**Background**
Small metalworking shops weld brackets, frames and seat parts in short runs, and cannot find enough welders. They need a six-axis arc welding robot arm that arrives as one floor-standing unit: pedestal, arm, wire spool, wire feeder and torch. The control cabinet and welding source are bought separately.

**Goals**
- Reach 1,437 mm from the waist axis to the wrist centre, with 3 kg on the tool flange.
- Bear load moments of 8.9 N m on the fourth and fifth axes and 3 N m on the sixth.
- Turn at 190°/s or more on the three main axes and 380°/s or more on the three wrist axes.
- Swing at least 210° at the waist, to serve two fixtures.
- Return to a taught point within 0.1 mm at the tool flange.
- Let the operator reach the feed rolls without tools.

**Constraints**
- Volume: 1,500 a year.
- Works cost: at most €9,500, without cabinet and welding source.
- Mass: at most 260 kg, with a full spool.
- Shoulder pivot 900 to 1,100 mm above the floor; bolted-down area within 450 mm square.
- Supply: 200 V three-phase from the cabinet.
- Welding: 350 A at 60% duty, 1.0 mm wire.
- Tool flange to ISO 9409-1-40-4-M6; wire spool to EN ISO 544 S300, 15 kg; torch cable with a Euro central connector.
- Surroundings: spatter, smoke and grinding dust, over two shifts.

## Design

**What the stretched arm asks**

The worst case is the arm held straight out. I guess the groups at 25 kg for the upper arm, 10 for the elbow, 8 for the feeder, 15 for forearm and wrist, and 3 for the tool. With their centres at 0.31, 0.65, 0.65, 0.95 and 1.45 m from the shoulder, that is 38 kg m, or about 375 N m. With the elbow bent down until the feeder, some 0.3 m above its axis, leans outward too, it comes to about 390. The waist lies 150 mm further back, which adds 61 kg × 9.81 × 0.15 = 90 N m of tilt.

The reach fixes the links. I take 150 mm from waist to shoulder, 620 for the upper arm and 658 along the forearm, whose axis passes 110 above the elbow's. The diagonal is √(658² + 110²) = 667, so the reach is 150 + 620 + 667 = 1,437 mm.

**Three main axes without belts or balancers**

Each main motor sits on its own axis and drives a strain wave reducer directly. At the shoulder, 6.3 N m × 100 × 0.75 gives 472 N m, and the size 45 gear set is rated 459. Against 390 that is enough without a balancing spring, which would cost money and room. At 215°/s the motor turns at 3,583 rpm, just inside its 3,600.

Waist and elbow share a 0.5 kW motor and a size 32 gear set of 120 to 1: 1.6 × 120 × 0.75 = 144 N m, at 4,500 rpm for 225°/s. The elbow needs roughly 95 N m to hold forearm, feeder and tool at the worst tilt. The waist carries no weight about its axis, so its torque goes into acceleration.

The waist's bearing cannot be the elbow's. When the shoulder pulls its 800 N m peak, the waist feels at least 800 + 90 = 890 N m of tilt, and the elbow's bearing allows 580 running. I keep the gear set and ask for a housing with a bearing of 154 mm pitch, good for 1,127 N m.

**Getting the cables past the waist**

I could lead the harness up through the waist. A 26 mm bundle beside a welding cable of 15 mm or more would need a hollow reducer and an offset motor with another stage. The buyer wants only 210°, so I let both swing outside. The base becomes a C, open to the rear, and the cables loop under its deck and up to the turret. That gives 240° and keeps the motor on the axis. The cost limit settles it.

The spool rides on the turret and the feeder on the elbow, so the torch cable stays short. A feeder on the turret would spare the elbow 8 kg, but the torch cable would then have to follow two more joints.

**Upper arm and forearm**

The upper arm is a hollow iron casting, 84 by 62 mm at its slimmest with 6 mm walls. Its section modulus is about 30,000 mm³, so even the full 800 N m gives only 27 MPa, where the plainest grey iron endures about 70. Stiffness decides: in aluminium the same section would bend about half as much again. By estimate the mass limit leaves room for iron here, and in base and turret. From the elbow on weight counts at least double, so the castings there are A356. The forearm tube is 70 mm across with 4.5 mm walls, and the elbow's 430 N m peak puts about 30 MPa in it.

**A slim wrist that still passes wires**

The fourth axis needs 8.9 N m, speed and a hole for wires. A reducer like the elbow's would turn its motor at 8,500 rpm at 425°/s. A low-ratio hollow one would do, at a price. I choose one spur pair, module 1, 14 and 138 teeth: 1.6 × 9.86 × 0.96 = 15 N m. The motor sits beside the axis and the wires go through the gear.

Play is the price. I grind the flanks and let the motor's adapter slide along the line of centres, to leave 0.025 mm of backlash. At the gear's 69 mm radius that is 0.36 mrad. With the wrist bent square it moves the flange by ±0.015 mm, but the wire's tip, some 505 mm out, by ±0.09.

The fifth motor lies in the forearm. A 30/45 spur pair and a 36 to 1 hypoid set give 0.48 × 54 × 0.96 × 0.7 = 17 N m. The hypoid set fills one cheek of the fork. The other cheek is a drum, in which the sixth motor's wires coil and uncoil.

The sixth motor could also sit in the forearm and drive through the fifth axis by bevel gears, but that adds play and couples two axes. I put a small gearmotor on the wrist itself, with a 12/112 pair. It is rated 4 N m for the 3 asked, and its tail must swing clear of the fork's root.

**Making 1,500 a year**

Sand casting suits the big cored pieces, as patterns are cheap and I can have hollow arms. It asks for draft, 2 mm of stock on machined faces, and places to hold each piece for milling. Three small open castings, side cover, wire plate and wrist tail, go into gravity dies. Caps and spool covers are moulded, guards and feeder case laser-cut and folded, and the pedestal is welded from plate and square tube, then faced and reamed so that welding distortion does not reach the base. Gears are hobbed and case hardened. I buy motors, reducers, the hypoid set, bearings, seals, torch, feed unit and spool hub.

**Wiring, assembly and service**

Each axis motor has its own power leads and a screened encoder cable. The welding current, 350 × √0.6 = 271 A rms, has its own 70 mm² cable. I drew it 13 mm thick, but in its rubber sheath it measures at least 15, so its clips must be picked anew. Behind the connector plate it would have to turn back at about 40 mm radius, too tight for that thickness, so it must meet the source's cable outside the base and be clipped there, without a gland. Lined clips, and at the base a gland with a saddle for the harness, hold the ends of the three outer loops.

The pedestal comes first, then base, waist reducer and turret. The upper arm follows with its reducer, then the elbow. Each main motor goes in as a bench-built unit with adapter, seal and wave generator, and comes out the same way, at the waist once the turret hood is off. Forearm and wrist are also built on the bench and bolted on as one unit, whose covers close once the wires are drawn in. The harness goes on as one with its connector plate. Each axis has grease ports, and the encoders' backup cells sit under a cover on the base.

**Checking against the brief**

- Reach: met, 1,437 mm.
- Payload of 3 kg: met by holding torque on the guessed masses, 459 N m against about 390 at the shoulder, and 144 against about 95 at the elbow.
- Wrist moments: met, rated 15, 17 and 4 N m against 8.9, 8.9 and 3.
- Speeds: met by motor speed, at least 215°/s on the main axes against 190, and 425°/s at the wrist against 380, where the fastest motor turns at 4,861 of its 6,000 rpm.
- Waist swing: missed until the cable loops keep their flexing radius over at least 210°. The axis itself turns 240°.
- Repeatability of 0.1 mm: to be tested. The wire's tip has more play than the flange. The hypoid set's play isn't in my sum yet, and must be added and its shims chosen to suit.
- Feed rolls without tools: met, by a hinged door with a slide latch.
- Mass: not shown yet. 235 kg by estimate is under a tenth below the 260 allowed, so all pieces and cables must be summed before release.
- Shoulder height and floor area: met, 1,000 mm and 400 mm square.
- Supply: met, all servo motors are 200 V.
- Flange, spool and torch connector: met, by four M6 on a 40 mm circle with a 25 mm pilot, a 50 mm hub with its drive pin 44.5 mm out, and a Euro central socket.
- 350 A at 60%: missed until the 70 mm² cable has clips that fit it and a coupling outside the base. Its warmth beside the harness is then to be tested. The makers of torch, plug and socket must also confirm their 350 A at this duty.
- Spatter, dust and two shifts: to be tested. Seals, covers and the turret hood serve this. The life of gears and bearings is still to be worked out.
- Volume: not shown. The processes suit it, but the hours for casting, machining and assembly must be planned for 1,500 a year.
- Cost: not costed, and to be priced against the €9,500 before I release it. The shared gear set, outside harness and plain spur pair serve it.

Some weak spots stay open. At the ends of travel the cable loops bend tighter than is advised for flexing, down to an estimated 33 mm radius at the elbow, so their life needs a test. Cracked insulation there could shock or burn someone: the travel limits must be drawn in until each cable keeps its maker's flexing radius, the waist to no less than 210°, and any loop still too tight must be lengthened. The waist bearing's and sixth gearmotor's ratings are what I ask of suppliers, and they must confirm them. One M5 drill point just breaks through the back of the elbow casing, outside the gear chamber, and the M4 holes in the tool flange leave a floor of less than 2 mm under its pilot bore. Both must be drilled shallower and tapped nearly to the bottom, as their screws need the thread that they have. Several sheet and casting edges need dressing by hand.

I have yet to put the gentler cable loops and the thicker welding cable's fittings into the model. The two hang together: the place of the coupling outside the base sets where the welding cable's waist loop begins, and so its length and the swing that it allows. I must lay out that place first, clear of the swinging harness, then each loop and its travel limits from the flexing radii of the cables chosen. I won't release it for building without both.

design.py (build123d, millimetres) builds the pieces and their assembly, and ends with product, the parts list, where each made piece names the folder of its shop programs. Its other words: bodies: what moves as one, the first standing still; joins: how the copies of a body hold; joints: a tree, each at 0 in the pose drawn; holds_by: the pair that keeps a setting, or hand, or load; stops: copies that meet at the end of a range; couples: gears, screws, belts and cables; cables: drawn only; order: each copy with the way it comes from, and how far; show: about six seconds of the product at work; stands: false if it is held, hung or bolted down; mounted: what a wall, door or bench holds; yearly: how many are made in a year; spec: the ratings, loads, sizes and flows of such a product; drives: what moves each axis; tools: tool points with their payload; unit: two parts of one bought reducer or screw; harnesses: wires and cables with their ends, holds and runs, cut to length. Part 1 of 5:

FILE: design.py
"""Six-axis arc welding robot, 3 kg, 1,437 mm reach, with pedestal, wire spool, feeder and torch.

Each casting is drawn in the frame of its link: x forward, y to the robot's left, z up.
"""
import math
from collections import namedtuple
from functools import cache

from build123d import *


# ---- Axes
PEDESTAL_H = 500
J2_X, J2_Z = 150, 500
ARM_L = 620
J4_Z = 110
J5_X = 658
FLANGE_X = 85
POSE = {"J1": 19, "J2": -9, "J3": 54, "J4": 18, "J5": 17, "J6": 8}  # from upper arm upright, forearm level
# The controller counts J3 from the horizontal, and limits J2 and J3 together; here each has its whole travel on its own
TRAVEL = {"J1": (-120, 120), "J2": (-90, 160), "J3": (-275, 180), "J4": (-190, 190), "J5": (-140, 140), "J6": (-360, 360)}
WRIST_MOMENTS = {"J4": 8.9, "J5": 8.9, "J6": 3}  # N m that the load may ask

# ---- Shop sizes
DRAFT = 1.2
SLOPE = math.tan(math.radians(DRAFT))
STOCK = 2  # on the machined faces of castings
LEAD = 0.5  # lead-in chamfer
PLAY = 0.04  # off a spigot's diameter
GROUND_PLAY = 0.005  # off the ground spigots that centre the gears
BACKLASH = 0.05  # off a tooth's thickness
GROUND_BACKLASH = 0.025  # the same for the output gears of J4 and J6, whose flanks are ground
MESH_SET = 0.034  # the J4 motor is slid toward its gear at the tightest tooth, which leaves 0.025 of backlash
BOND_GAP = 0.02  # off a bonded shank's diameter
GASKET_T = 0.5
EDGE_BREAK = 0.4  # of cut edges that a hand meets
PITCH = {3: 0.5, 4: 0.7, 5: 0.8, 6: 1, 8: 1.25, 10: 1.5, 12: 1.75, 16: 2, 20: 2.5}
CLEAR = {3: 3.4, 4: 4.5, 5: 5.5, 6: 6.6, 8: 9, 10: 11, 12: 13.5, 16: 17.5}
HEAD = {3: (5.5, 2.5), 4: (7, 3), 5: (8.5, 4), 6: (10, 5), 8: (13, 6), 10: (16, 8), 12: (18, 10), 16: (24, 14)}  # ISO 4762: head, key
COUNTERBORE = {3: 6.5, 4: 8, 5: 9.5, 6: 11}
CLINCH = {3: 4.2, 4: 5.4}  # holes for clinch nuts
PANEL_HOLE = {12: 12.5, 16: 16.5, 25: 25.5, 28: 28.5, 40: 40.5}  # for bulkhead fittings
FIXTURE_D = 8.5  # holes by which castings are held for milling
PIN_SHANK = {10: 11, 4: 7}  # length of a diamond pin's round shank, by its diameter
CENTRE = ((0, 0),)
Port = namedtuple("Port", "way face end at")  # for grease: the way that it opens, its plug's seat, its inner end, its place
PORT_SIZE, PORT_THREAD, PORT_SEAT_D, PLUG_L = 6, 8, 12, 6


def polar(r, angle, about=(0, 0)):
    return about[0] + r * math.cos(math.radians(angle)), about[1] + r * math.sin(math.radians(angle))


def circle_of(d, count, start=0, about=(0, 0)):
    return [polar(d / 2, start + 360 * k / count, about) for k in range(count)]


def grid(us, vs):
    return [(u, v) for u in us for v in vs]


def both(v, about=0):
    return about - v, about + v


def about(centre, points):
    return [(centre[0] + u, centre[1] + v) for u, v in points]


def spread(points, count):
    """So many of the points, as evenly as they go."""
    return [points[round(k * len(points) / count)] for k in range(count)]


Motor = namedtuple("Motor", "frame pilot pcd bolt flange length flute shaft key dome")
Reducer = namedtuple("Reducer", "d pcd body out_d out_pcd deep race bore pilot ring hub seal adapter_d adapter_pcd adapter_angles")
MOTOR_90 = Motor(frame=90, pilot=80, pcd=100, bolt=6, flange=6, length=118, flute=112, shaft=10, key=3, dome=68)
MOTOR_130 = Motor(frame=130, pilot=110, pcd=145, bolt=8, flange=8.5, length=150, flute=45, shaft=16, key=5, dome=84)
SIZE_32 = Reducer(d=138, pcd=125, body=130, out_d=106, out_pcd=88, deep=46, race=5, bore=80, pilot=94, ring=102, hub=22, seal=35,
                  adapter_d=158, adapter_pcd=147, adapter_angles=(0, 72, 144, 216, 288))
SIZE_45 = Reducer(d=156, pcd=142, body=148, out_d=122, out_pcd=100, deep=54, race=5, bore=115, pilot=122, ring=126, hub=30, seal=47,
                  adapter_d=174, adapter_pcd=163, adapter_angles=(15, 75, 105, 165, 195, 255, 285, 345))
WAIST = SIZE_32._replace(d=160, body=180, out_d=146, race=8)  # the same gear set, in a bearing that carries the whole arm
WAVE_RATIO, J2_RATIO = 120, 100
CASE_BOLTS, OUTPUT_BOLTS = 26, 24
J3_CASE_BOLTS, J3_OUTPUT_BOLTS = 14, 10
REDUCER_FLANGE, REDUCER_PILOT = 16, 3
HUB_GAP = 4  # on the diameter of what turns
BOLT_GRIP, LONG_GRIP = 23, 43  # under the heads of M5x35 and M5x55
MOUNT_T = 30  # casting between adapter and reducer
ADAPTER_T, ADAPTER_SPIGOT, MOTOR_SPIGOT = 12, 10, 7
MOTOR_GAP = MOUNT_T + ADAPTER_T
SHAFT_SHOULDER, SHAFT_END, STUB_END = 4, 24, 32  # from the motor's face
KEY_AT, KEY_L = 13, 12
NUT_END, WAVE_HUB_END, SHAFT_COVER_T, SHAFT_COVER_D = 45, 46, 5, 24
NUT_THREAD, NUT_FLATS = 9.5, 6
CAP_SKIRT, CAP_H, CAP_WALL = 14, 45, 2.5
CAP_FILLET = CAP_WALL / 2  # in the corners between moulded walls
SOCKET_OUT, SOCKET_MOUTH, POWER_SOCKET, SIGNAL_SOCKET = 14, 14, 42, 14  # off the case, off its middle, from its rear
SEAL_W, PIPE_SEAL_D, J4_SEAL_D, J5_SEAL_D, J6_SEAL_D = 7, 47, 85, 45, 62  # DIN 3760

# ---- Wrist motors, 40 mm frame
SMALL_FRAME, SMALL_PILOT, SMALL_L, SMALL_SHAFT, SMALL_SHAFT_L = 40, 30, 106, 10, 6.5
SMALL_CORNER, SMALL_SCREWS = 6.5, grid(both(15), both(15))
SHANK_D, SHANK_L, SHANK_SLOT = 6, 17, 2.5  # the pinion's shank is bonded into the bored shaft, and its slot straddles a cross pin there
SMALL_SOCKETS = {"power": (-6, -26, -56), "encoder": (-6, -26, -40)}
GEARHEAD_L, GEARHEAD_RATIO, GEARHEAD_NOSE_D, GEARHEAD_NOSE_L = 28, 5, 17, 6  # J6 has a shorter motor behind a planetary stage
GEARHEAD_BEARINGS, GEARHEAD_BEARING_D, GEARHEAD_BEARING_W, PLANETS_Z = (-8, -17), 22, 6, (-27, -18)

# ---- Pedestal and junction box
TOP_W, TOP_T, TOP_PLATE = 320, 15, 20  # faced and reamed once it is welded on
TOP_WAY_D = 100  # opens the column under the base
COLUMN_W, COLUMN_WALL, COLUMN_R = 180, 8, 12
SOLE_W, SOLE_T = 400, 15
ANCHORS, ANCHOR_HOLE_D = grid(both(165), both(165)), 19
BOX_W, BOX_TOP, BOX_BOTTOM, BOX_FRONT, BOX_T, LID_RIM = 216, -52, -400, 262, 1.5, 16
LID_HALF = BOX_W / 2 + BOX_T + 0.3
LATCH_X, LATCH_Z, LATCH_W = 196, -173, 30
LATCH_SCREWS = grid((LATCH_X + 8, LATCH_X + 36), [LATCH_Z])
BOX_SCREWS = grid(both(60), (BOX_TOP - 50, BOX_BOTTOM + 50))
LID_PINS = grid([BOX_FRONT - 9], (BOX_TOP - 70, BOX_BOTTOM + 70))  # screw heads opposite the latch, over which the lid is hooked

# ---- Base
FOOT_W, FOOT_T, FOOT_SEAT, FOOT_SEAT_X, FOOT_BLEND, CORNER_R = 270, 26, 21, 96, 5, 22
FOOT_BOLTS = grid(both(112), both(112))
FOOT_DOWELS = grid([0], both(115))
BASE_PARTING, BASE_FRONT, BASE_BACK, BASE_HALF, BASE_WALL = 108, 135, 56, 92, 13
DECK_W, DECK_UNDER, DECK_Z = 260, 257, 279
CHANNEL_HALF, CHANNEL_DEEP = 50, 5  # between the faced rails of foot and deck
DECK_FIXTURE, WALL_FIXTURE = grid((-105, -45, 25), both(25)), grid(both(26), (122, 172, 222))
DECK_BOLTS, DECK_DOWELS = grid(both(105), both(105)), [(30, 92), (-30, -92)]
PLATE_TOP = DECK_Z + BOLT_GRIP + REDUCER_PILOT
PLATE_PARTING, PLATE_SEAT, PLATE_SEAT_D = DECK_Z + 6, PLATE_TOP - 11, 26
J1_OUTLET, OUTLET_WAY_D = Port("-z", DECK_Z, DECK_Z + BOLT_GRIP, (0, 0)), 22
PANEL_X, PANEL_HALF, PANEL_LOW, PANEL_HIGH, PANEL_T = 53, 74, 44, 246, 4
PANEL_SCREWS = grid(both(66), (56, 145, 234))
INLET_Z, HARNESS_D = 78, 26
HARNESS_GLAND, WELD_GLAND, GLAND_SADDLE = (14, 205), (-38, 205), (20, 30)
WELD_INLET, GAS_INLET, WELD_PLUG_L = (-36, 124), (-2, 122), 48
EARTH_AT, EARTH_SEAT_X, EARTH_SEAT_D = (-32, 100), BASE_FRONT - BASE_WALL + 1, 16
BOND_AT, BOND_SEAT_X = (29, 66), DECK_W / 2 - 2.5  # outer screw, for the cell's earth lead
INLET_SCREWS = grid(both(51.5), both(16, INLET_Z))
BATTERY_Z, BATTERY_W, BATTERY_H, BATTERY_DEEP = 172, 94, 172, 46
BATTERY_EAR_Z = BATTERY_Z + 36
BATTERY_SCREWS = grid(both(BATTERY_W / 2 + 7), both(9, BATTERY_EAR_Z))
HOLDER_SCREWS = grid([0], both(45, BATTERY_Z - 4))
BATTERY_LEAD_HOLE, BATTERY_LEAD_D = (33, 97), 13
BOARD_L, BOARD_W, BOARD_T, STANDOFF = 60, 30, 1.6, 8
BOARD_HOLES = grid(both(25), [0])
BATTERY_BOARD_AT = (38, 146)
J1_STOP_R, BUFFER_D, BUFFER_H, BUFFER_THREAD, BUFFER_STUD = 116, 44, 36, 20, 22
OVERRUN = 2  # degrees past the controller's limits, at which the buffers are met
BUFFER_SEAT = PLATE_TOP - 1.5
J1_BUFFERS = [polar(J1_STOP_R, a) for a in both(TRAVEL["J1"][1] + OVERRUN + round(math.degrees(BUFFER_D / J1_STOP_R)))]

# ---- Turret
J1_FACE = DECK_Z + BOLT_GRIP + WAIST.deep
TURRET_TOP = J1_FACE + MOUNT_T
TURRET_PARTING, TURRET_EDGE, TURRET_BACK = -72, 138, -112
RING_D, RING_FAR = 182, -90
RING_SPOT_D = 40
J2_FACE = -85
J2_STOP_R, J2_STOP_ANGLE, J2_LUG_R = 114, -115, 16
J2_BUFFER = polar(J2_STOP_R, J2_STOP_ANGLE, (J2_X, J2_Z))
J2_LUG_ANGLES = [J2_STOP_ANGLE + limit + side * (OVERRUN + round(math.degrees((BUFFER_D / 2 + J2_LUG_R) / J2_STOP_R))) for limit, side in zip(TRAVEL["J2"], (-1, 1))]
PORT_LEVEL = 12  # of a main drive's grease inlet, from its reducer
J1_INLET = Port("-y", RING_FAR + 4, 1 - SIZE_32.bore / 2, (0, J1_FACE + PORT_LEVEL))
J2_INLET = Port("+z", J2_Z + RING_D / 2 - 2, J2_Z + SIZE_45.bore / 2 - 1, (J2_X, J2_FACE + PORT_LEVEL))
HOOD_X, HOOD_Y, HOOD_Z, HOOD_T = (-80, 40), 54, (415, 556), 4
HOOD_SCREWS = grid((-40, 10), [J1_FACE + 15])
GUIDE_T, BRACKET_T = 8, 4
GUIDE_SCREWS = [(-96, 20), (-96, -30), (-75, -70)]
WAIST_CLIP_X, WAIST_CLIP, GUIDE_CLIP, SHOULDER_CLIP = -192, (0, TURRET_TOP - 30), (-75, -135), (20, -232)
ARM_BUNDLE_D, WELD_CABLE_D = 20, 13
BAND_W, BAND_T, BAND_LINING, BAND_REACH = 15, 0.8, 1.6, 10  # DIN 3016 clips; the reach is from cable to screw

# ---- Upper arm
J3_FACE = -103
ARM_IN, ARM_OUT, ARM_PARTING, ARM_WALL = -125, -187, -150, 6
ARM_ROWS = [(20, 60), (75, 58), (130, 50), (200, 44), (330, 42), (470, 44), (540, 49), (600, 52)]  # height, half width
ARM_HOLES, ARM_HOLE_D = grid([0], (166, 309, 452)), 28
ARM_HOLLOW = (90, 545)
SHOULDER_D, SHOULDER_RIM, ELBOW_HUB_D, ELBOW_HUB_RIM = 178, -92, 158, -106
HUB_BLEND = 10
HUB_RECESS = 16  # on the diameter of the bolts' circle
ARM_OUTLETS = [Port("-y", output - grip, output, (0, z))
               for z, output, grip in ((0, J2_FACE - SIZE_45.deep, LONG_GRIP), (ARM_L, J3_FACE - SIZE_32.deep, BOLT_GRIP))]
ARM_PAD_Y, ARM_PADS = -189, (190, 340)
ARM_LUG = (-68, -36), (503, 521)  # mastering lug of J3
CLAMP_T, CLAMP_REACH, CLAMP_HOLES = 6, 58, grid(both(10), [0])

# ---- Elbow and J4
CASING_PARTING, CASING_RING_D, CASING_SIDE = -80, 160, -89
CASING_BACK, CASING_FRONT, SHELF_Z = 85, 100, 208
SHELF_SCREWS = grid((35, 85), (-55, 0))
ELBOW_CLAMP_AT, ELBOW_CLAMP_TURN = (28, 160), 140
J3_INLET = Port("-x", -75, -33, (J3_FACE + PORT_LEVEL, 15))
J4_MODULE, J4_PINION, J4_WHEEL, J4_SHIFT, J4_MOTOR_ANGLE = 1, 14, 138, 0.3, 19
J4_AT = (0, J4_Z)
J4_MOTOR_AT = polar(J4_MODULE * (J4_PINION + J4_WHEEL) / 2 - MESH_SET, J4_MOTOR_ANGLE, J4_AT)
J4_SLOT = [polar(u, J4_MOTOR_ANGLE, J4_MOTOR_AT) for u in both(0.3)]  # guides the adapter's boss along the line of centres
J4_MOTOR_X = CASING_BACK - ADAPTER_T - 2 * GASKET_T
J4_ADAPTER_W, J4_ADAPTER_H, J4_BOSS_D, J4_BOSS_END = 92, 114, 38, 28
J4_ADAPTER_SCREWS, J4_ADAPTER_HOLE = grid(both(20), both(51)), 6.2
J4_PINION_WAY, J4_PINION_BEARING, J4_BOSS_ROOM = 27, 30, 2
PINION_SEAT_D = 17  # for a 6903 and a DIN 471 circlip
PINION_BEARING_AT, J4_PINION_END = 21, 72  # from the motor's face
PINION_BEARING_ROOM = 1  # behind its outer ring, which is bonded where the motor's shaft places it
J4_PARTING, J4_SEAM, J4_FRONT, J4_R, J4_LOBE_R = 134, 171, 180, 88.5, 11
J4_ROOM_D, J4_COVER_BACK, J4_WEB = 148, 152, both(4, J4_PARTING)
J4_LOBE = [polar(29, J4_MOTOR_ANGLE + a, J4_MOTOR_AT) for a in (-48, 26)]
SOCKET_TUBE_X, SOCKET_TUBE_D, SOCKET_TUBE_BORE, SOCKET_TUBE_FLATS = 22, 44, 23, 41
TUBE_THREAD, TUBE_PITCH, TUBE_NOSE, TUBE_RELIEF, TUBE_FLATS_L, TUBE_SEAT_D = 36, 1.5, 7.5, 2.5, 14, 56
SOCKET_FLANGE, SOCKET_FLANGE_T, SOCKET_SCREWS = 31, 2.5, grid(both(12.3), both(12.3))  # MS3110, shell 16, with its gasket
SOCKET_POTTING, SOCKET_CLAMP, WRIST_BUNDLE_D, J6_BUNDLE_D = 20, (34, 40), 8, 5.5
CLIP_WALL, CLIP_FOOT, CLIP_EYE, CHEEK_CLIP_EYE = 1.25, 2.5, (8.2, 7.3), (7, 4)  # from the clip's screw
J4_BOLTS = [polar(80.5, a, J4_AT) for a in range(J4_MOTOR_ANGLE + 40, 360, 40)]
J4_DOWELS = [polar(80.5, a, J4_AT) for a in (119, 279)]
J4_PAD = [(-22, 180), (60, 168), (60, 191, 2), (-22, 204, 2)]  # flat top of housing and cover
CASING_NEAR = J4_MOTOR_AT[0] + J4_ADAPTER_W / 2 + 2
CASING_EAR_AT, CASING_EAR_Y = (92.5, 88), 124
J4_INLET = Port("+y", 104, J4_MOTOR_AT[0] + 14, (153, 135))
J4_OUTLET = Port("-x", CASING_BACK - 2, CASING_FRONT, (-35, 150))
J4_TEETH_X, J4_BEARING_X, PIPE_D, PIPE_X = (128, 142), 145, 30, (93.5, 150)
J4_DISH_D, J4_DISH_X = 124, 136
Roller = namedtuple("Roller", "bore split d width inner_pcd outer_pcd count inner_bolt bolt")
ROLLER_SINK = 3.3
J4_ROLLER = Roller(bore=40, split=72, d=108, width=15, inner_pcd=55, outer_pcd=97, count=8, inner_bolt=5, bolt=5)
WRIST_ROLLER = Roller(bore=20, split=41.5, d=70, width=12, inner_pcd=28, outer_pcd=57, count=6, inner_bolt=4, bolt=3)
INNER_BOLTS, OUTER_BOLTS = (circle_of(d, WRIST_ROLLER.count) for d in (WRIST_ROLLER.inner_pcd, WRIST_ROLLER.outer_pcd))

# ---- Forearm and J5
TUBE_D, FOREARM_ROOT, FOREARM_END, FOREARM_WALL = 70, 183, 540, 4.5
# x, far side, near side, half height, corner radii: far top, far bottom, near
FOREARM_ROWS = [(178, -35, 35, 35, 33, 33, 33), (305, -35, 35, 35, 33, 33, 33), (410, -58, 36, 38, 30, 27, 26),
                (475, -67, 37, 41, 29, 20, 16), (545, -78, 38, 42.5, 27, 12, 10)]
SIDE_Y, SIDE_OUT, SIDE_HALF, SIDE_START, SIDE_FULL, SIDE_NOSE, SIDE_WALL = 47, 59, 43, 350, 385, 26, 3.5
SIDE_RIM, SIDE_BOSS_D, SIDE_STOP_D, FOAM_T, FOAM_GAP = 5, 13, 8, 3, 2  # stops on its bosses leave the gap for its foam gasket
SIDE_SCREWS = grid((395, 522), both(34))
WINDOW_X, WINDOW_HALF, TIE_POST, CLIP_Y = (372, 524), 25, (389, -9), -6
MASTER_PAD_Y = TUBE_D / 2 + 1.5
J5_MOTOR_X, J5_SCREW_SEAT = FOREARM_END - 12, FOREARM_END - 9
J5_MODULE, J5_PINION, J5_WHEEL, HYPOID_RATIO = 0.8, 30, 45, 36
J5_MOTOR_AT, J5_SHAFT_AT = (-29, 0), (-53, -18)
J5_RELIEF_Y = J5_MOTOR_AT[0] - SMALL_FRAME / 2 - 1
J5_HUB_ROOM, J5_SHAFT_WAY, J5_HUB_PILOT, CLIP_SEAT_D = 19, 11.5, 16, 20
GEARBOX_FRONT, CHAMBER_END, GEARBOX_SEAT_D = 555, 551, 14
GEARBOX_BOLTS, GEARBOX_DOWELS = grid((-19, 24), both(31)), grid([6], both(22))
FAR_BOLT = (-64, 18)  # holds the joint shut beyond the spur chamber
FAR_POCKET_L, FAR_POCKET_W, FAR_POCKET_Y = 50, 26, -52  # in the far cheek, with room for a bit ratchet
FORK_IN, FORK_BOSS, FORK_OUT, FORK_D = -42, -29, -72, 87
J5_SEAT_Y, J5_POCKET_D, J5_RING_BACK, J5_HUB_D = -35, 72, -65, 35
J5_COVER_PCD = 79.5
THRUST_X, THRUST_D = (557, 568), 22  # double-row angular contact bearing 30/8
RING_NUT_D, RING_NUT_PITCH, RING_NUT_X, RING_NUT_BORE, RING_NUT_SLOT = 24, 1, (550, 555), 17, 3  # clamps its outer ring
NEEDLE_X, NEEDLE_WAY_D, NEEDLE_DRILL_D, NEEDLE_SEAT_D = (607, 617), 16, 13.75, 13.97  # 14 R7, as an HK1010 asks in aluminium
J5_WHEEL_HUB, J5_SET_SCREW = 7, 10  # from the motor's face
J5_SHAFT_D, J5_SHAFT_FLAT = 8, 3.5
J5_SPUR_PORT, J5_COVER_PORTS = Port("-y", -75.5, -42, (546.5, 6)), grid([0], both(22))
SHIM_D, SHIM_T, RING_RECESS = 36, 0.5, 2  # shims are picked to set the hypoid's backlash and its pinion's distance
JOURNAL_D, JOURNAL_Z, JOURNAL_KEY, JOURNAL_KEY_L = 15, (-27.5, -11.5), 5, 14  # of the J5 hub, in the hypoid ring; key to DIN 6885
J5_DOWEL, J5_DOWEL_OUT = polar(13, 90), 4  # stands in a radial slot of the wrist
CHEEK_IN, CHEEK_SEAT, CHEEK_START, CHEEK_SEAT_END = 42, 41, FOREARM_END + 0.2, 558
CHEEK_SCREWS, CHEEK_DOWELS = grid([548], both(20)), grid([548], both(10))
CHEEK_TIES, CHEEK_TIE_SEAT, CHEEK_CLIP = grid([586], both(34)), 44.5, (614, -22)  # screws that draw the side cover down from within the fork
DRUM_D, DRUM_BORE, DRUM_Y = 84, 77, (29, 34)  # room of the J6 wires' loop, and its floor

# ---- Wrist and J6
J6_MODULE, J6_PINION, J6_WHEEL, J6_SHIFT = 0.6, 12, 112, 0.35
J6_MOTOR_AT = (0, J6_MODULE * (J6_PINION + J6_WHEEL) / 2)
WRIST_HALF, WRIST_FAR, WRIST_NEAR, HUMP_HALF, HUMP_TOP = 40, -28, 28, 27.5, 66
WRIST_BACK, WRIST_PARTING, HUMP_FRONT, WRIST_FRONT, NOSE_END = -24, 45, 57, 64, 80
TAIL_END, TAIL_LOW_END, HUMP_HOLE = -74, -42, (29, 56)
HUMP_PAD_X, HUMP_PAD_Y, HUMP_PAD_Z = (41, 54), (20, 29.5), (44, 60)
J6_MOTOR_X, J6_CHAMBER_X, J6_TEETH_X, J6_SEAT_X = 39, 48, (48.5, 54.5), 67
J6_HUB_D, J6_SCREW_SEAT = 38, J6_MOTOR_X + 4
J6_INLET, J6_OUTLET = Port("+z", HUMP_TOP - 2.5, J6_MOTOR_AT[1] + 6, (51, 0)), Port("-z", 1 - WRIST_HALF, -29, (52, 15))
WIRE_WAY_D, WRIST_SEAT_Y, WIRE_ROOM_Y = 33, -19, 16
WIRE_HUB_Y, WIRE_HUB_BORE, HORN_D, HORN_Y, HORN_TIE, HORN_ANGLE = (18, 42), 29, 33, 35, (0, 37), 135
NOSE_SCREWS = [*grid(both(35.3), both(18.6)), *grid(both(18.6), [-35.3])]
TAIL_SCREWS = [(-15, -28), (13, -27), (21, 2)]
FLANGE_D, FLANGE_PCD, FLANGE_PILOT, FLANGE_FLOOR = 50, 40, 25, 79  # ISO 9409-1-40-4-M6
FLANGE_SCREWS, FLANGE_DOWEL = circle_of(FLANGE_PCD, 4, 45), [(0, FLANGE_PCD / 2)]

# ---- Torch
DISC_D, DISC_T = 76, 8
BUSH_SEAT_D, BUSH_HOLE_D, BUSH_COLLAR, WASHER_T = 15, 8.2, 1.5, 1.6
DISC_SPIGOT, HOLDER_PILOT, HOLDER_DOWEL = 5, 20, [(0, -FLANGE_PCD / 2)]  # neither dowel passes through the disc
HOLDER_X = FLANGE_X + DISC_T
HOLDER_PLATE_T, HOLDER_SEAT, HOLDER_HALF, HOLDER_WAIST, HOLDER_POST = 14, 5, 30, 18, (45, 69)
TORCH_SEAT_X, JAW_PLAY = (173, 215), 0.25  # the torch's shoulders, and the jaws' room at each
JAW_X = (TORCH_SEAT_X[0] + JAW_PLAY, TORCH_SEAT_X[1] - JAW_PLAY)
HOLDER_SHOULDER, HOLDER_CORNER = 31, 4
TORCH_Z, TORCH_D, JAW_GAP, JAW_TOP = 98, 36, 1, 127
JAW_SCREWS = grid((JAW_X[0] + 9, JAW_X[1] - 9), both(23.5))
TORCH_KEY, TORCH_KEY_Z = (sum(JAW_X) / 2, 0), TORCH_Z - TORCH_D / 2 - 11  # a dowel that stands in the torch's keyway
GRIP_END, NECK_START, NECK_BEND_AT, NECK_R, NECK_ANGLE, NECK_D = 34, 255, 300, 110, 27, 21
NECK_STRAIGHT, NOZZLE_L, NOZZLE_D = 60, 100, 25

# ---- Wire feeder
FEEDER_X, FEEDER_FAR, FEEDER_NEAR, FEEDER_SEAM = (-122, 158), -68, 96, 36
FEEDER_PLATE_T, FEEDER_TOP, FEEDER_T, SKIN_T = 10, 421, 2, 1.2
FEEDER_FLOOR = SHELF_Z + FEEDER_PLATE_T
DOOR_EAVE, DOOR_RIDGE, DOOR_FLAP, HOOD_CHAMFER = 394, 76, 334, 22
FEEDER_SCREWS = grid((-30, 130), (-40, 70))
WIRE_AT, TORCH_SOCKET_SCREWS = (46, 303), circle_of(52, 3)
VENTS, VENT_D = grid(range(32, 81, 12), (FEEDER_FLOOR + 14, FEEDER_FLOOR + 30)), 4
PARTITION_Y, HOSE_HOLE_D = 20, 16
PARTITION_SCREWS = grid([PARTITION_Y - 10], (234, 323))
FEED_ROLL_AT, FEED_SCREWS = (20, 283), grid(both(48, 20), (262, 345))
FEEDER_BOARD_AT = (-50, 375)
CONTROL_AT, GAS_AT, STUD_AT = (-25, 335), (-25, 285), (62, 246)
SOCKET_TAP_X = FEEDER_X[1] - 24  # where gas and current enter the torch socket
HINGES_X, HINGE_L, HINGE_LEAF, HINGE_T = both(76, 18), 40, 20, 8
PULL_AT, PULL_W, PULL_H = (14, 262), 24, 44
LATCH_SLIDE, KEEPER_W, KEEPER_TOP = 6, 30, FEEDER_FLOOR + 18

# ---- Spool
SPOOL_AT = (-58, 550)
SPOOL_D, SPOOL_W, SPOOL_BORE = 300, 103, 50.5  # EN ISO 544 S300, with its least bore
HUB_D, DRIVE_PIN = 50, [(44.5, 0)]  # for the bore and the driving hole of EN ISO 544
SHELL_D, SHELL_BACK, SHELL_SEAM, SHELL_FRONT, SHELL_WALL = 334, 205, 272, 344, 3
SHELL_CORNER, SHELL_LUG_ANGLES = (-182, 150), (24, 212)
LID_BEADS, LID_DIMPLES = (120, 175, 230, 285), circle_of(80, 2, 120)
SHELL_LIP, INSERT_BOSS, INSERT_D, INSERT_L = 6, 9, 5.2, 6
HUB_FLANGE_T, HUB_THREAD_D, HUB_THREAD, HUB_NUT_T = 10, 42, (114, 129), 10
UPRIGHT_T = 12
SPOOL_ARM_X, SPOOL_ARM_Y, SPOOL_ARM_T = (58, 108), (58, 250), 20
SPOOL_ARM_SCREWS = grid([74], (70, 96))
SPOOL_FOOT_Y, SPOOL_FOOT_T, SPOOL_FOOT_SCREWS = (142, 236), 5, grid((68, 98), (154, 181))
CONDUIT_AT, CONDUIT_Z = (-212, SHELL_SEAM - 6), 722
CONDUIT_SCREWS = grid(both(18, CONDUIT_AT[0]), [CONDUIT_Z - 24])

# ---- Frames of the links
BASE = Pos(0, 0, PEDESTAL_H) * Rot(0, 0, 180)
TURRET = BASE * Rot(0, 0, POSE["J1"])
UPPER = TURRET * Pos(J2_X, 0, J2_Z) * Rot(0, POSE["J2"], 0)
ELBOW = UPPER * Pos(0, 0, ARM_L) * Rot(0, POSE["J3"], 0)
FORE = ELBOW * Pos(0, 0, J4_Z) * Rot(POSE["J4"], 0, 0)
WRIST = FORE * Pos(J5_X, 0, 0) * Rot(0, POSE["J5"], 0)
TOOL = WRIST * Rot(POSE["J6"], 0, 0)


# ======== Features. Across x a sketch reads (y, z), across y (x, z), across z (x, y).
ADD, CUT, KEEP = Mode.ADD, Mode.SUBTRACT, Mode.INTERSECT
WAY = {"x": Vector(1, 0, 0), "y": Vector(0, 1, 0), "z": Vector(0, 0, 1)}


def across(axis, at):
    return {"x": Plane.YZ.offset(at), "y": Plane.XZ.offset(-at), "z": Plane.XY.offset(at)}[axis]


def seat(way, along, at=(0, 0), turn=0):
    """A place whose z points that way ("+x" to "-z")."""
    plane = across(way[1], along)
    normal = WAY[way[1]] * (1 if way[0] == "+" else -1)
    return Plane(plane.from_local_coords(at), x_dir=plane.x_dir, z_dir=normal).location * Rot(0, 0, turn)


def outline(*corners):
    """A sketch through corners (u, v), or (u, v, radius) where they are rounded."""
    with BuildSketch(mode=Mode.PRIVATE) as sketch:
        points = [c[:2] for c in corners]
        area = sum(a[0] * b[1] - a[1] * b[0] for a, b in zip(points, points[1:] + points[:1]))
        Polygon(*(points if area > 0 else points[::-1]), align=None)
        for u, v, radius in (c for c in corners if len(c) == 3 and c[2]):
            fillet(sketch.vertices().sort_by_distance((u, v, 0))[0], radius)
    return sketch.sketch


def oblong(us, vs, radius=0):
    return outline((us[0], vs[0], radius), (us[1], vs[0], radius), (us[1], vs[1], radius), (us[0], vs[1], radius))


def disc(d, at=(0, 0)):
    with BuildSketch(mode=Mode.PRIVATE) as sketch:
        with Locations(at):
            Circle(d / 2)
    return sketch.sketch


def octagon(width, diagonal, radius=0):
    """A square with its corners cut to a width over the diagonals."""
    a, b = width / 2, diagonal / math.sqrt(2) - width / 2
    return outline(*[(u, v, radius) for u, v in ((a, b), (b, a), (-b, a), (-a, b), (-a, -b), (-b, -a), (b, -a), (a, -b))])


def hexagon(flats):
    return outline(*circle_of(flats / math.cos(math.pi / 6), 6))


def belt(*wheels):
    """The sketch that a belt draws round circles (u, v, radius), given anticlockwise."""
    pairs = list(zip(wheels, wheels[1:] + wheels[:1]))
    normals = [math.degrees(math.atan2(b[1] - a[1], b[0] - a[0]) - math.acos((a[2] - b[2]) / math.dist(a[:2], b[:2]))) for a, b in pairs]
    with BuildSketch(mode=Mode.PRIVATE) as sketch:
        with BuildLine():
            for k, (a, b) in enumerate(pairs):
                CenterArc(a[:2], a[2], normals[k - 1], (normals[k] - normals[k - 1]) % 360)
                Line(polar(a[2], normals[k], a), polar(b[2], normals[k], b))
        make_face()
    return sketch.sketch


def crowned(us, half):
    """A band between two values of u whose ends fall away from v = 0 by the draft."""
    lean = half * SLOPE * 1.2
    return outline((us[0], 0), (us[0] + lean, -half), (us[1] - lean, -half), (us[1], 0), (us[1] - lean, half), (us[0] + lean, half))


def pad(axis, sketch, start, end, mode=ADD, draft=0, edge=0):
    """Extrudes a sketch along an axis, narrowing by the draft, with the far edge rounded."""
    way = WAY[axis] * math.copysign(1, end - start)
    solid = extrude(across(axis, start) * sketch, abs(end - start), dir=way, taper=draft, mode=Mode.PRIVATE)
    if edge:
        solid = solid.fillet(edge, solid.faces().sort_by(Axis((0, 0, 0), way))[-1].edges())
    add(solid, mode=mode)


def turned(axis, profile, at=CENTRE, mode=ADD):
    """Revolves a profile of (diameter, place on the axis[, radius]) about an axis through each point."""
    sign = -1 if axis == "y" else 1
    solid = revolve(Plane.XZ * outline(*[(p[0] / 2, sign * p[1], *p[2:]) for p in profile]), Axis.Z, mode=Mode.PRIVATE)
    add([across(axis, 0) * Pos(*point) * solid for point in at], mode=mode)


def boss(axis, d, start, end, at=CENTRE, draft=0, edge=0):
    tip = d - 2 * abs(end - start) * math.tan(math.radians(draft))
    turned(axis, [(0, start), (d, start), (tip, end, edge), (0, end)], at)


def hole(axis, d, mouth, floor, at=CENTRE, lead=0):
    rim = [(d + 2 * lead, mouth), (d, mouth + math.copysign(lead, floor - mouth))] if lead else [(d, mouth)]
    turned(axis, [(0, mouth), *rim, (d, floor), (0, floor)], at, CUT)


def tapped(axis, size, mouth, end, at=CENTRE):
    """A blind thread, drilled three pitches deeper."""
    core, floor = round(size - PITCH[size], 1), end + math.copysign(3 * PITCH[size], end - mouth)
    turned(axis, [(0, mouth), (size, mouth), (size, end), (core, end), (core, floor), (0, floor)], at, CUT)


def dowelled(axis, d, mouth, end, at=CENTRE):
    """A reamed blind hole, which ends in the drill's point."""
    way = math.copysign(1, end - mouth)
    turned(axis, [(0, mouth), (d, mouth), (d, end), (d - 0.2, end + way * 0.5), (0, end + way * (0.3 * d + 0.45))], at, CUT)


def grease_port(port):
    """A spot face for the plug's collar, its thread, and the passage."""
    way, core = math.copysign(1, port.end - port.face), PORT_SIZE - PITCH[PORT_SIZE]
    skin, thread = port.face - 6 * way, port.face + PORT_THREAD * way
    turned(port.way[1], [(0, skin), (PORT_SEAT_D, skin), (PORT_SEAT_D, port.face), (PORT_SIZE, port.face), (PORT_SIZE, thread),
                         (core, thread), (core, port.end), (0, port.end)], [port.at], CUT)


def strip(axis, path, thick, start, end, bend_r=1):
    """Sheet that is bent along a path, lying to its left; the inside radius is given in thicknesses."""
    points, inner = [Vector(*p) for p in path], bend_r * thick
    ways = [(b - a).normalized() for a, b in zip(points, points[1:])]
    right, left = [], []
    for point, come, go in zip(points, ways[:1] + ways, ways + ways[-1:]):
        mitre = Vector(-come.Y - go.Y, come.X + go.X) * (thick / (1 + come.dot(go)))
        bend = come.cross(go).Z
        radii = (0, 0) if abs(bend) < 1e-6 else (inner + thick, inner) if bend > 0 else (inner, inner + thick)
        right.append((point.X, point.Y, radii[0]))
        left.append((point.X + mitre.X, point.Y + mitre.Y, radii[1]))
    pad(axis, outline(*right, *left[::-1]), start, end)


def eased(rows, step):
    """Rows at even steps on smooth curves through the given ones, which never overshoot."""
    rates = [[(v - u) / (b[0] - a[0]) for u, v in zip(a, b)] for a, b in zip(rows, rows[1:])]
    slopes = [rates[0], *([2 * p * q / (p + q) if p * q > 0 else 0 for p, q in zip(a, b)] for a, b in zip(rates, rates[1:])), rates[-1]]
    count, out = round((rows[-1][0] - rows[0][0]) / step), []
    for i in range(count + 1):
        x = rows[0][0] + (rows[-1][0] - rows[0][0]) * i / count
        k = max(j for j in range(len(rows) - 1) if rows[j][0] <= x)
        h = rows[k + 1][0] - rows[k][0]
        t = (x - rows[k][0]) / h
        out.append([(1 + 2 * t) * (1 - t) ** 2 * a + t * (1 - t) ** 2 * h * p + t * t * (3 - 2 * t) * b + t * t * (t - 1) * h * q
                    for a, b, p, q in zip(rows[k], rows[k + 1], slopes[k], slopes[k + 1])])
    return out


def lofted(axis, sections, mode=ADD, ruled=False):
    """Lofts through (place on the axis, sketch)."""
    add(Solid.make_loft([(across(axis, at) * sketch).wire() for at, sketch in sections], ruled), mode=mode)


def gear(module, teeth, shift=0, backlash=BACKLASH):
    """Involute spur teeth of 20 degrees, the first on +u."""
    pressure, pitch_r = math.radians(20), module * teeth / 2
    base, root, tip = pitch_r * math.cos(pressure), pitch_r + module * (shift - 1.25), pitch_r + module * (shift + 1)
    thick = module * (math.pi / 2 + 2 * shift * math.tan(pressure)) - backlash

    def half(r):
        roll = math.acos(min(base / r, 1))
        return math.degrees(thick / (2 * pitch_r) + math.tan(pressure) - pressure - math.tan(roll) + roll)

    foot = max(base, root)
    with BuildSketch(mode=Mode.PRIVATE) as sketch:
        edges = []
        for k in range(teeth):
            a = 360 * k / teeth
            for side in (-1, 1):
                edges.append(Edge.make_three_point_arc(*[polar(r, a + side * half(r)) for r in (foot, (foot + tip) / 2, tip)]))
                if foot > root:
                    edges.append(Edge.make_line(polar(root, a + side * half(foot)), polar(foot, a + side * half(foot))))
            edges.append(Edge.make_three_point_arc(*[polar(tip, a + s * half(tip)) for s in (-1, 0, 1)]))
            edges.append(Edge.make_line(polar(root, a + half(foot)), polar(root, a + 360 / teeth - half(foot))))
        add(Face(Wire(edges)))
    return sketch.sketch


# ======== Pedestal
def make_pedestal_sole():
    with BuildPart() as sole:
        pad("z", oblong(both(SOLE_W / 2), both(SOLE_W / 2), 15), -PEDESTAL_H, SOLE_T - PEDESTAL_H)
        hole("z", ANCHOR_HOLE_D, SOLE_T - PEDESTAL_H, -PEDESTAL_H, [*ANCHORS, (0, 0)])  # floor anchors, and the column's vent
    return sole.part


def make_pedestal_column():
    with BuildPart() as column:
        for half, radius, mode in ((COLUMN_W / 2, COLUMN_R, ADD), (COLUMN_W / 2 - COLUMN_WALL, COLUMN_R - COLUMN_WALL, CUT)):
            pad("z", oblong(both(half), both(half), radius), SOLE_T - PEDESTAL_H, -TOP_T, mode)
        hole("x", 6, COLUMN_W / 2, COLUMN_W / 2 - COLUMN_WALL, BOX_SCREWS)
    return column.part


def pedestal_plate():
    with BuildPart() as plate:
        pad("z", oblong(both(TOP_W / 2), both(TOP_W / 2), 8), -TOP_T, TOP_PLATE - TOP_T)
    return plate.part


def make_pedestal_top():
    with BuildPart() as top:
        add(pedestal_plate())
        pad("z", oblong(both(TOP_W), both(TOP_W)), 0, TOP_PLATE, CUT)
        hole("z", TOP_WAY_D, 0, -TOP_T)
        hole("z", CLEAR[16], 0, -TOP_T, FOOT_BOLTS)
        hole("z", 10, 0, -TOP_T, FOOT_DOWELS)
    return top.part


def tray(floor, rim, ys, zs, thick):
    """A sheet tray across x, by its outside sizes."""
    bend, way = 2.5 * thick, 1 if rim > floor else -1
    strip("z", [(rim, ys[1]), (floor, ys[1]), (floor, ys[0]), (rim, ys[0])][::way], thick, zs[0] + bend, zs[1] - bend)
    strip("y", [(rim, zs[1]), (floor, zs[1]), (floor, zs[0]), (rim, zs[0])][::way], thick, ys[0] + bend, ys[1] - bend)
    for y in (ys[0], ys[1] - thick):  # the walls widen past their bends, to close the corners
        pad("y", oblong((floor + way * bend, rim), (zs[0] + thick + 0.3, zs[1] - thick - 0.3)), y, y + thick)
    for z in (zs[0], zs[1] - thick):
        pad("z", oblong((floor + way * bend, rim), (ys[0] + thick, ys[1] - thick)), z, z + thick)


def make_junction_box():  # left empty for the wiring of the cell that the robot stands in
    with BuildPart() as box:
        tray(COLUMN_W / 2, BOX_FRONT - 2 * BOX_T, both(BOX_W / 2), (BOX_BOTTOM, BOX_TOP), BOX_T)
        hole("x", CLEAR[6], COLUMN_W / 2, COLUMN_W / 2 + BOX_T, BOX_SCREWS)
        hole("y", CLINCH[3], -BOX_W, 0, LID_PINS)
        hole("y", CLINCH[3], 0, BOX_W, LATCH_SCREWS)
    return box.part


def make_junction_lid():
    with BuildPart() as lid:
        tray(BOX_FRONT, BOX_FRONT - LID_RIM, both(LID_HALF), (BOX_BOTTOM - BOX_T - 0.5, BOX_TOP + BOX_T + 0.5), BOX_T)
        hole("y", 6, -BOX_W, 0, about((0.25, 0), LID_PINS))  # the latch draws them against the pins
    return lid.part


# ======== Base
def base_plan(width):
    """A square plate that narrows from the base's parting."""
    half, back = width / 2, width / 2 - (BASE_PARTING + width / 2) * SLOPE
    front, radius = half - (half - BASE_PARTING) * SLOPE, half - BASE_PARTING - 1
    return outline((-half, -back, CORNER_R), (BASE_PARTING, -half), (half, -front, radius), (half, front, radius), (BASE_PARTING, half), (-half, back, CORNER_R))


def base_side(low, high):
    """A plate's thickness, which falls from the base's parting."""
    back, front = (length * math.tan(math.radians(1.05)) for length in (BASE_PARTING + FOOT_W / 2, 40))
    return outline((-FOOT_W / 2, low + back), (BASE_PARTING, low), (BASE_PARTING + 40, low + front),
                   (BASE_PARTING + 40, high - front), (BASE_PARTING, high, 20), (-FOOT_W / 2, high - back))


@cache
def base_pattern():
    """A C-frame, open to the rear so that the harness can swing under its deck."""
    with BuildPart() as base:
        channel = [(x, CHANNEL_HALF + abs(x - BASE_PARTING) * SLOPE) for x in (-FOOT_W, BASE_PARTING, FOOT_W)]
        for width, rails, middle in ((FOOT_W, (-6, FOOT_T + 2), (CHANNEL_DEEP, FOOT_T + 2)), (DECK_W, (DECK_UNDER, DECK_Z + 6), (DECK_UNDER, DECK_Z - CHANNEL_DEEP))):
            with BuildPart():
                pad("y", base_side(*rails), *both(width))
                pad("z", outline(*channel, *[(x, -y) for x, y in channel[::-1]]), *rails, CUT)
                pad("y", base_side(*middle), *both(width))
                pad("z", base_plan(width), rails[0] - 1, rails[1] + 1, KEEP)
        front, back = BASE_HALF - 30 * SLOPE, BASE_HALF - 55 * SLOPE
        pad("z", outline((BASE_BACK, -back, 4), (BASE_PARTING, -BASE_HALF, 60), (DECK_W / 2 - 1, -front, 20),
                         (DECK_W / 2 - 1, front, 20), (BASE_PARTING, BASE_HALF, 60), (BASE_BACK, back, 4)), 10, DECK_Z - 10)
        fillet(base.edges(Select.NEW).filter_by_position(Axis.Z, 0, PANEL_LOW).sort_by(Axis.X), FOOT_BLEND)
        pad("x", oblong(both(64), both(BATTERY_H / 2 + 4, BATTERY_Z), 8), BASE_PARTING, BASE_FRONT, draft=2)  # battery pad
        pad("x", oblong(both(PANEL_HALF + 1), (PANEL_LOW - 1, PANEL_HIGH + 1), 8), BASE_BACK, PANEL_X - STOCK, draft=3)
        for y in both(BASE_HALF - 6):  # gussets
            lofted("x", [(BASE_BACK + 5, oblong(both(4.5, y), (10, 120))), (-40, oblong(both(2.5, y), (12, 22)))], ruled=True)
    return base.part


@cache
def base_core():
    """Leaves the room behind the connector plate."""
    with BuildPart() as core:
        section = oblong(both(PANEL_HALF - 16), (PANEL_LOW + 8, PANEL_HIGH - 8), 12)
        pad("x", section, PANEL_X - STOCK, BASE_FRONT - BASE_WALL, draft=2, edge=6)
        pad("x", section, PANEL_X - STOCK, PANEL_X - 40, draft=3)  # print
    return core.part


def make_base():
    with BuildPart() as base:
        add(base_pattern())
        add(base_core(), mode=CUT)
        everything = oblong(both(FOOT_W), both(FOOT_W))
        pad("z", everything, 0, -10, CUT)
        pad("z", everything, DECK_Z, DECK_Z + 10, CUT)
        pad("x", oblong(both(PANEL_HALF + 2), (PANEL_LOW - 2, PANEL_HIGH + 2)), PANEL_X, PANEL_X - 5, CUT)
        for side in (-1, 1):  # seats of the foot's bolts, milled in place of cast bosses
            for end in (-1, 1):
                pad("x", oblong((side * (BASE_HALF + 0.5), side * FOOT_W), (FOOT_SEAT, FOOT_SEAT + 30), 7.2), end * FOOT_SEAT_X, end * FOOT_W, CUT)
        hole("z", CLEAR[16], 0, FOOT_T + 2, FOOT_BOLTS)
        hole("z", 12, DECK_Z, DECK_UNDER - 1, DECK_BOLTS)
        dowelled("z", 10, 0, 10, FOOT_DOWELS)
        dowelled("z", 10, DECK_Z, DECK_Z - PIN_SHANK[10], DECK_DOWELS)
        hole("z", OUTLET_WAY_D, DECK_Z, DECK_UNDER - 1, [J1_OUTLET.at])
        hole("z", FIXTURE_D, DECK_Z, 0, DECK_FIXTURE)
        hole("x", FIXTURE_D, BASE_FRONT, BASE_FRONT - BASE_WALL, WALL_FIXTURE)
        tapped("x", 5, PANEL_X, PANEL_X + 11, PANEL_SCREWS)
        tapped("x", 4, BASE_FRONT, BASE_FRONT - 8.5, BATTERY_SCREWS + HOLDER_SCREWS)
        hole("x", EARTH_SEAT_D, EARTH_SEAT_X - 3, EARTH_SEAT_X, [EARTH_AT])  # bare seat of the earth terminal
        tapped("x", 4, EARTH_SEAT_X, EARTH_SEAT_X + 8.2, [EARTH_AT])
        hole("x", EARTH_SEAT_D, BASE_FRONT, BOND_SEAT_X, [BOND_AT])
        hole("x", 6, BOND_SEAT_X, BASE_FRONT - BASE_WALL - 1, [BOND_AT])
        hole("x", BATTERY_LEAD_D, BASE_FRONT, BASE_FRONT - 20, [BATTERY_LEAD_HOLE])
    return base.part

@cache
def base_plate_casting():
    with BuildPart() as plate:
        plan = oblong(both(DECK_W / 2), both(DECK_W / 2), CORNER_R)
        pad("z", plan, PLATE_PARTING, PLATE_TOP, draft=2, edge=3)
        pad("z", plan, PLATE_PARTING, DECK_Z - STOCK, draft=2)
        boss("z", WAIST.out_pcd + 15, PLATE_TOP, PLATE_TOP + 6, draft=2)  # for the vise; the pilot takes it away
        for turn in range(0, 360, 90):  # reliefs between the four feet
            pad("z", Rot(0, 0, turn) * oblong((DECK_W / 2 - 22, DECK_W), both(62), 10), DECK_Z - STOCK, PLATE_PARTING, CUT, draft=5)
    return plate.part


def output_seat(reducer, grip, count):
    """Pilot and bolt holes for a reducer's output, whose face lies on z = 0 and looks down."""
    hole("z", reducer.out_d, REDUCER_PILOT, 0, lead=LEAD)
    hole("z", CLEAR[5], 0, -grip, spread(circle_of(reducer.out_pcd, OUTPUT_BOLTS), count))


def make_base_plate():
    with BuildPart() as plate:
        add(base_plate_casting())
        pad("z", oblong(both(DECK_W), both(DECK_W)), DECK_Z, DECK_Z - 5, CUT)
        hole("z", WAIST.out_d, PLATE_TOP + 10, PLATE_TOP)
        with Locations((0, 0, DECK_Z + BOLT_GRIP)):
            output_seat(WAIST, BOLT_GRIP, OUTPUT_BOLTS)
        hole("z", CLEAR[12], PLATE_TOP, DECK_Z, DECK_BOLTS)
        hole("z", PLATE_SEAT_D, PLATE_TOP, PLATE_SEAT, DECK_BOLTS)
        hole("z", 10, PLATE_TOP, DECK_Z, DECK_DOWELS)
        hole("z", BUFFER_D + 2, PLATE_TOP, BUFFER_SEAT, J1_BUFFERS)
        hole("z", BUFFER_THREAD, BUFFER_SEAT, DECK_Z, J1_BUFFERS)
        grease_port(J1_OUTLET)
    return plate.part


def make_connector_plate():
    with BuildPart() as plate:
        faces = PANEL_X, PANEL_X - PANEL_T
        pad("x", oblong(both(PANEL_HALF), (PANEL_LOW, PANEL_HIGH), 6), *faces)
        pad("x", oblong(both(43), both(17.5, INLET_Z), 3), *faces, CUT)  # cut-out of a size 16B housing
        hole("x", CLEAR[5], *faces, PANEL_SCREWS)
        hole("x", 4, *faces, INLET_SCREWS)
        hole("x", CLEAR[3], *faces, [polar(u, 90, BATTERY_BOARD_AT) for u, _ in BOARD_HOLES])
        for thread, at in ((40, HARNESS_GLAND), (25, WELD_GLAND), (28, WELD_INLET), (12, GAS_INLET)):
            hole("x", PANEL_HOLE[thread], *faces, [at])
    return plate.part


def battery_shell(wall=0):
    """The cover's outside, or with a wall the room under it."""
    with BuildPart() as shell:
        half, (low, high) = BATTERY_W / 2 - wall, both(BATTERY_H / 2 - wall, BATTERY_Z)
        lofted("z", [(0, oblong(both(half), (low, high), 5 - wall)), (BATTERY_DEEP - wall, oblong(both(half - 6), (low + 3, high - 18), 5 - wall))], ruled=True)
        if wall:
            fillet(shell.faces().sort_by(Axis.Z)[-1].edges(), CAP_FILLET)
    return shell.part


def make_battery_cover():
    with BuildPart() as cover:
        add(battery_shell())
        pad("z", oblong(both(BATTERY_W / 2 + 14), both(18, BATTERY_EAR_Z), 5), 0, 3, draft=2)  # ears
        add(battery_shell(CAP_WALL), mode=CUT)
        hole("z", CLEAR[4], 3, 0, BATTERY_SCREWS)
    return cover.part


def bare_board():
    with BuildPart() as board:
        pad("z", oblong(both(BOARD_L / 2), both(BOARD_W / 2)), 0, BOARD_T)
        hole("z", 3.2, BOARD_T, 0, BOARD_HOLES)
    return board.part


def make_battery_board():
    return bare_board()


# ======== Turret
J1_REDUCER = seat("+z", J1_FACE)
J2_REDUCER = seat("+y", J2_FACE, (J2_X, J2_Z))
J3_REDUCER = seat("+y", J3_FACE)


def adapter_screws(reducer):
    return [polar(reducer.adapter_pcd / 2, a) for a in reducer.adapter_angles]


def drive_seat(reducer, count):
    """What a casting has between a reducer on z = 0 and its motor's adapter above."""
    hole("z", reducer.bore, MOUNT_T, 0, lead=1)
    hole("z", reducer.pilot, 0, REDUCER_PILOT + 0.5, lead=LEAD)
    inner, outer = both(11, reducer.pcd)
    turned("z", [(inner, BOLT_GRIP), (outer, BOLT_GRIP), (outer, MOUNT_T), (inner, MOUNT_T)], mode=CUT)  # channel for the bolt heads
    hole("z", CLEAR[5], BOLT_GRIP, 0, spread(circle_of(reducer.pcd, CASE_BOLTS), count))
    tapped("z", 5, MOUNT_T, MOUNT_T - 10, adapter_screws(reducer))


@cache
def turret_casting():
    with BuildPart() as turret:
        far, near, low, high = RING_FAR + 2, TURRET_EDGE + STOCK, J1_FACE - 6, TURRET_TOP + 6
        pad("z", outline((TURRET_BACK + 2, far, 12), (150, far), (156, TURRET_PARTING), (150, 22, 30), (112, 86, 15), (40, near, 15),
                         (-65, near, 20), (TURRET_BACK + 4, 60, 40), (TURRET_BACK, TURRET_PARTING)), low - 1, high + 1)
        fall = (near - TURRET_PARTING) * SLOPE
        pad("x", outline((far, low + 0.5), (TURRET_PARTING, low), (near, low + fall), (near, high - fall), (TURRET_PARTING, high), (far, high - 0.5)), -200, 200, KEEP)
        cheek = belt((J2_X, J2_Z, RING_D / 2), (78, J1_FACE + 10, 12), (150, J1_FACE + 10, 12))
        pad("y", cheek, TURRET_PARTING, RING_FAR - STOCK, draft=2)
        pad("y", cheek, TURRET_PARTING, J2_FACE + MOUNT_T + STOCK, draft=2)
        lofted("y", [(TURRET_PARTING, outline((110, 350), (168, 350, 3), (226, 430, 3), (212, 437, 3))),  # sloping rib under the motor
                     (12, outline((120, 352), (146, 352, 3), (152, 373, 2), (145, 376, 2)))], ruled=True)
    return turret.part


def make_turret():
    with BuildPart() as turret:
        add(turret_casting())
        pad("z", oblong(both(300), both(300)), J1_FACE, J1_FACE - 10, CUT)
        pad("z", outline((-150, -100), (48.5, -100), (48.5, -42, 8), (116, -42, 10), (116, 150), (-150, 150)), TURRET_TOP, TURRET_TOP + 8, CUT)
        for angle in (-50, -42.5, -35):  # spot faces for the J1 adapter, close under the ring
            hole("z", RING_SPOT_D, TURRET_TOP + 8, TURRET_TOP, [polar((SIZE_32.adapter_d - RING_SPOT_D) / 2 + 0.6, angle)])
        pad("y", oblong((0, 300), (300, 600)), RING_FAR, RING_FAR - 5, CUT)
        pad("y", oblong(both(200), (300, 400)), TURRET_EDGE, TURRET_EDGE + 5, CUT)
        hole("y", SIZE_45.adapter_d + 2, 20, J2_FACE + MOUNT_T, [(J2_X, J2_Z)])
        hole("y", SIZE_45.d + 1, RING_FAR, J2_FACE, [(J2_X, J2_Z)])
        with Locations(J1_REDUCER):
            drive_seat(SIZE_32, CASE_BOLTS)
        with Locations(J2_REDUCER):
            drive_seat(SIZE_45, CASE_BOLTS)
        tapped("z", 10, TURRET_TOP, TURRET_TOP - 18, SPOOL_ARM_SCREWS)
        tapped("z", 6, TURRET_TOP, TURRET_TOP - 14, GUIDE_SCREWS)
        hole("z", BUFFER_THREAD, J1_FACE, TURRET_TOP + 10, [(J1_STOP_R, 0)])
        hole("y", BUFFER_THREAD, RING_FAR, J2_FACE + MOUNT_T + 5, [J2_BUFFER])
        grease_port(J1_INLET)
        grease_port(J2_INLET)
        tapped("y", 6, TURRET_EDGE, TURRET_EDGE - 12, HOOD_SCREWS)
    return turret.part


def make_turret_hood():
    """Shields the J2 motor's cables from spatter."""
    with BuildPart() as hood:
        (back, front), (low, top), side, bend = HOOD_X, HOOD_Z, TURRET_EDGE + HOOD_T, 2.5 * HOOD_T
        strip("y", [(front, low), (front, top), (back, top), (back, top - 95)], HOOD_T, HOOD_Y, side - bend)
        strip("x", [(side, low), (side, top), (HOOD_Y, top)], HOOD_T, back + bend, front - bend)
        pad("y", oblong((back + HOOD_T, front - HOOD_T), (low, top - bend)), TURRET_EDGE, side)
        pad("y", oblong((HOOD_SCREWS[0][0] - 22, HOOD_SCREWS[1][0] + 22), (J1_FACE + 3, low + 10), 4), TURRET_EDGE, side)  # leg
        hole("y", CLEAR[6], side, TURRET_EDGE, HOOD_SCREWS)
    return hood.part


def make_harness_guide():
    """Carries the harness's clips at the ends of the waist loop and the shoulder loop."""
    with BuildPart() as guide:
        (x, y), top, leg = SHOULDER_CLIP, TURRET_TOP + GUIDE_T, WAIST_CLIP_X + GUIDE_T
        left, right = both(11, GUIDE_CLIP[0])
        pad("z", outline((-84, 34, 5), (-110, 34, 5), (-125, 11, 5), (-160, 11), (-160, -11), (-125, -11, 5), (left, -90, 20), (left, y - 11, 25), (x + 14, y - 11, 3),
                         (x + 14, y + 11, 3), (right, y + 11, 12), (right, -60, 10), (-84, -30, 20)), TURRET_TOP, top)
        strip("y", [(leg, TURRET_TOP - 45), (leg, TURRET_TOP), (-150, TURRET_TOP)], GUIDE_T, -11, 11, bend_r=1.5)
        hole("z", CLEAR[6], top, TURRET_TOP, GUIDE_SCREWS)
        hole("z", 6, top, TURRET_TOP, [GUIDE_CLIP, SHOULDER_CLIP])
        hole("x", 6, WAIST_CLIP_X, leg, [WAIST_CLIP])
    return guide.part


# ======== Upper arm
def arm_section(half, wall=0):
    """Ten-sided, widest at the parting."""
    half, inner, outer, cut, lean = half - wall, ARM_IN - wall, ARM_OUT + wall, 13 - wall / 2, 0.8
    side = [(half - cut, outer, 5), (half - lean, outer + cut, 5), (half, ARM_PARTING, 0), (half - lean, inner - cut, 5), (half - cut, inner, 5)]
    return outline(*side, *[(-u, v, r) for u, v, r in side[::-1]])


ARM_HUBS = ((0, SHOULDER_D, SHOULDER_RIM, SIZE_45, J2_FACE), (ARM_L, ELBOW_HUB_D, ELBOW_HUB_RIM, SIZE_32, J3_FACE))


@cache
def upper_arm_pattern():
    with BuildPart() as arm:
        lofted("z", [(z, arm_section(half)) for z, half in eased(ARM_ROWS, 45)])
        for z, d, rim, reducer, face in ARM_HUBS:
            turned("y", [(0, rim + STOCK), (d - 3, rim + STOCK), (d, ARM_PARTING), (d - 1, ARM_PARTING - 12, 15), (d - 44, ARM_OUT - 3, 8), (0, ARM_OUT - 3)], [(0, z)])
            joint, floor = arm.edges(Select.NEW), face - reducer.deep + REDUCER_PILOT + STOCK
            turned("y", [(0, rim + STOCK), (reducer.body + 8, rim + STOCK), (reducer.body + 5, floor, 3), (0, floor)], [(0, z)], CUT)
            fillet(joint.sort_by(Axis.Y), HUB_BLEND)
        rear, front = J2_LUG_ANGLES
        for corners in ((polar(SHOULDER_D / 2 + 5, rear), polar(J2_STOP_R, rear)), (polar(J2_STOP_R, front), polar(SHOULDER_D / 2 + 5, 101))):  # lugs for the J2 stop
            lug = belt(*[(*corner, J2_LUG_R) for corner in corners])
            pad("y", lug, ARM_PARTING, SHOULDER_RIM - 8, draft=2, edge=3)
            pad("y", lug, ARM_PARTING, ARM_PARTING - 8, draft=10, edge=3)
        for face in (ARM_IN + 2, ARM_PARTING - 5):
            pad("y", oblong(*ARM_LUG, 4), ARM_PARTING, face, draft=2, edge=1.5)
        for z in ARM_PADS:
            pad("y", oblong(both(22), both(13, z), 6), ARM_OUT + 4, ARM_PAD_Y - STOCK, draft=5)
    return arm.part
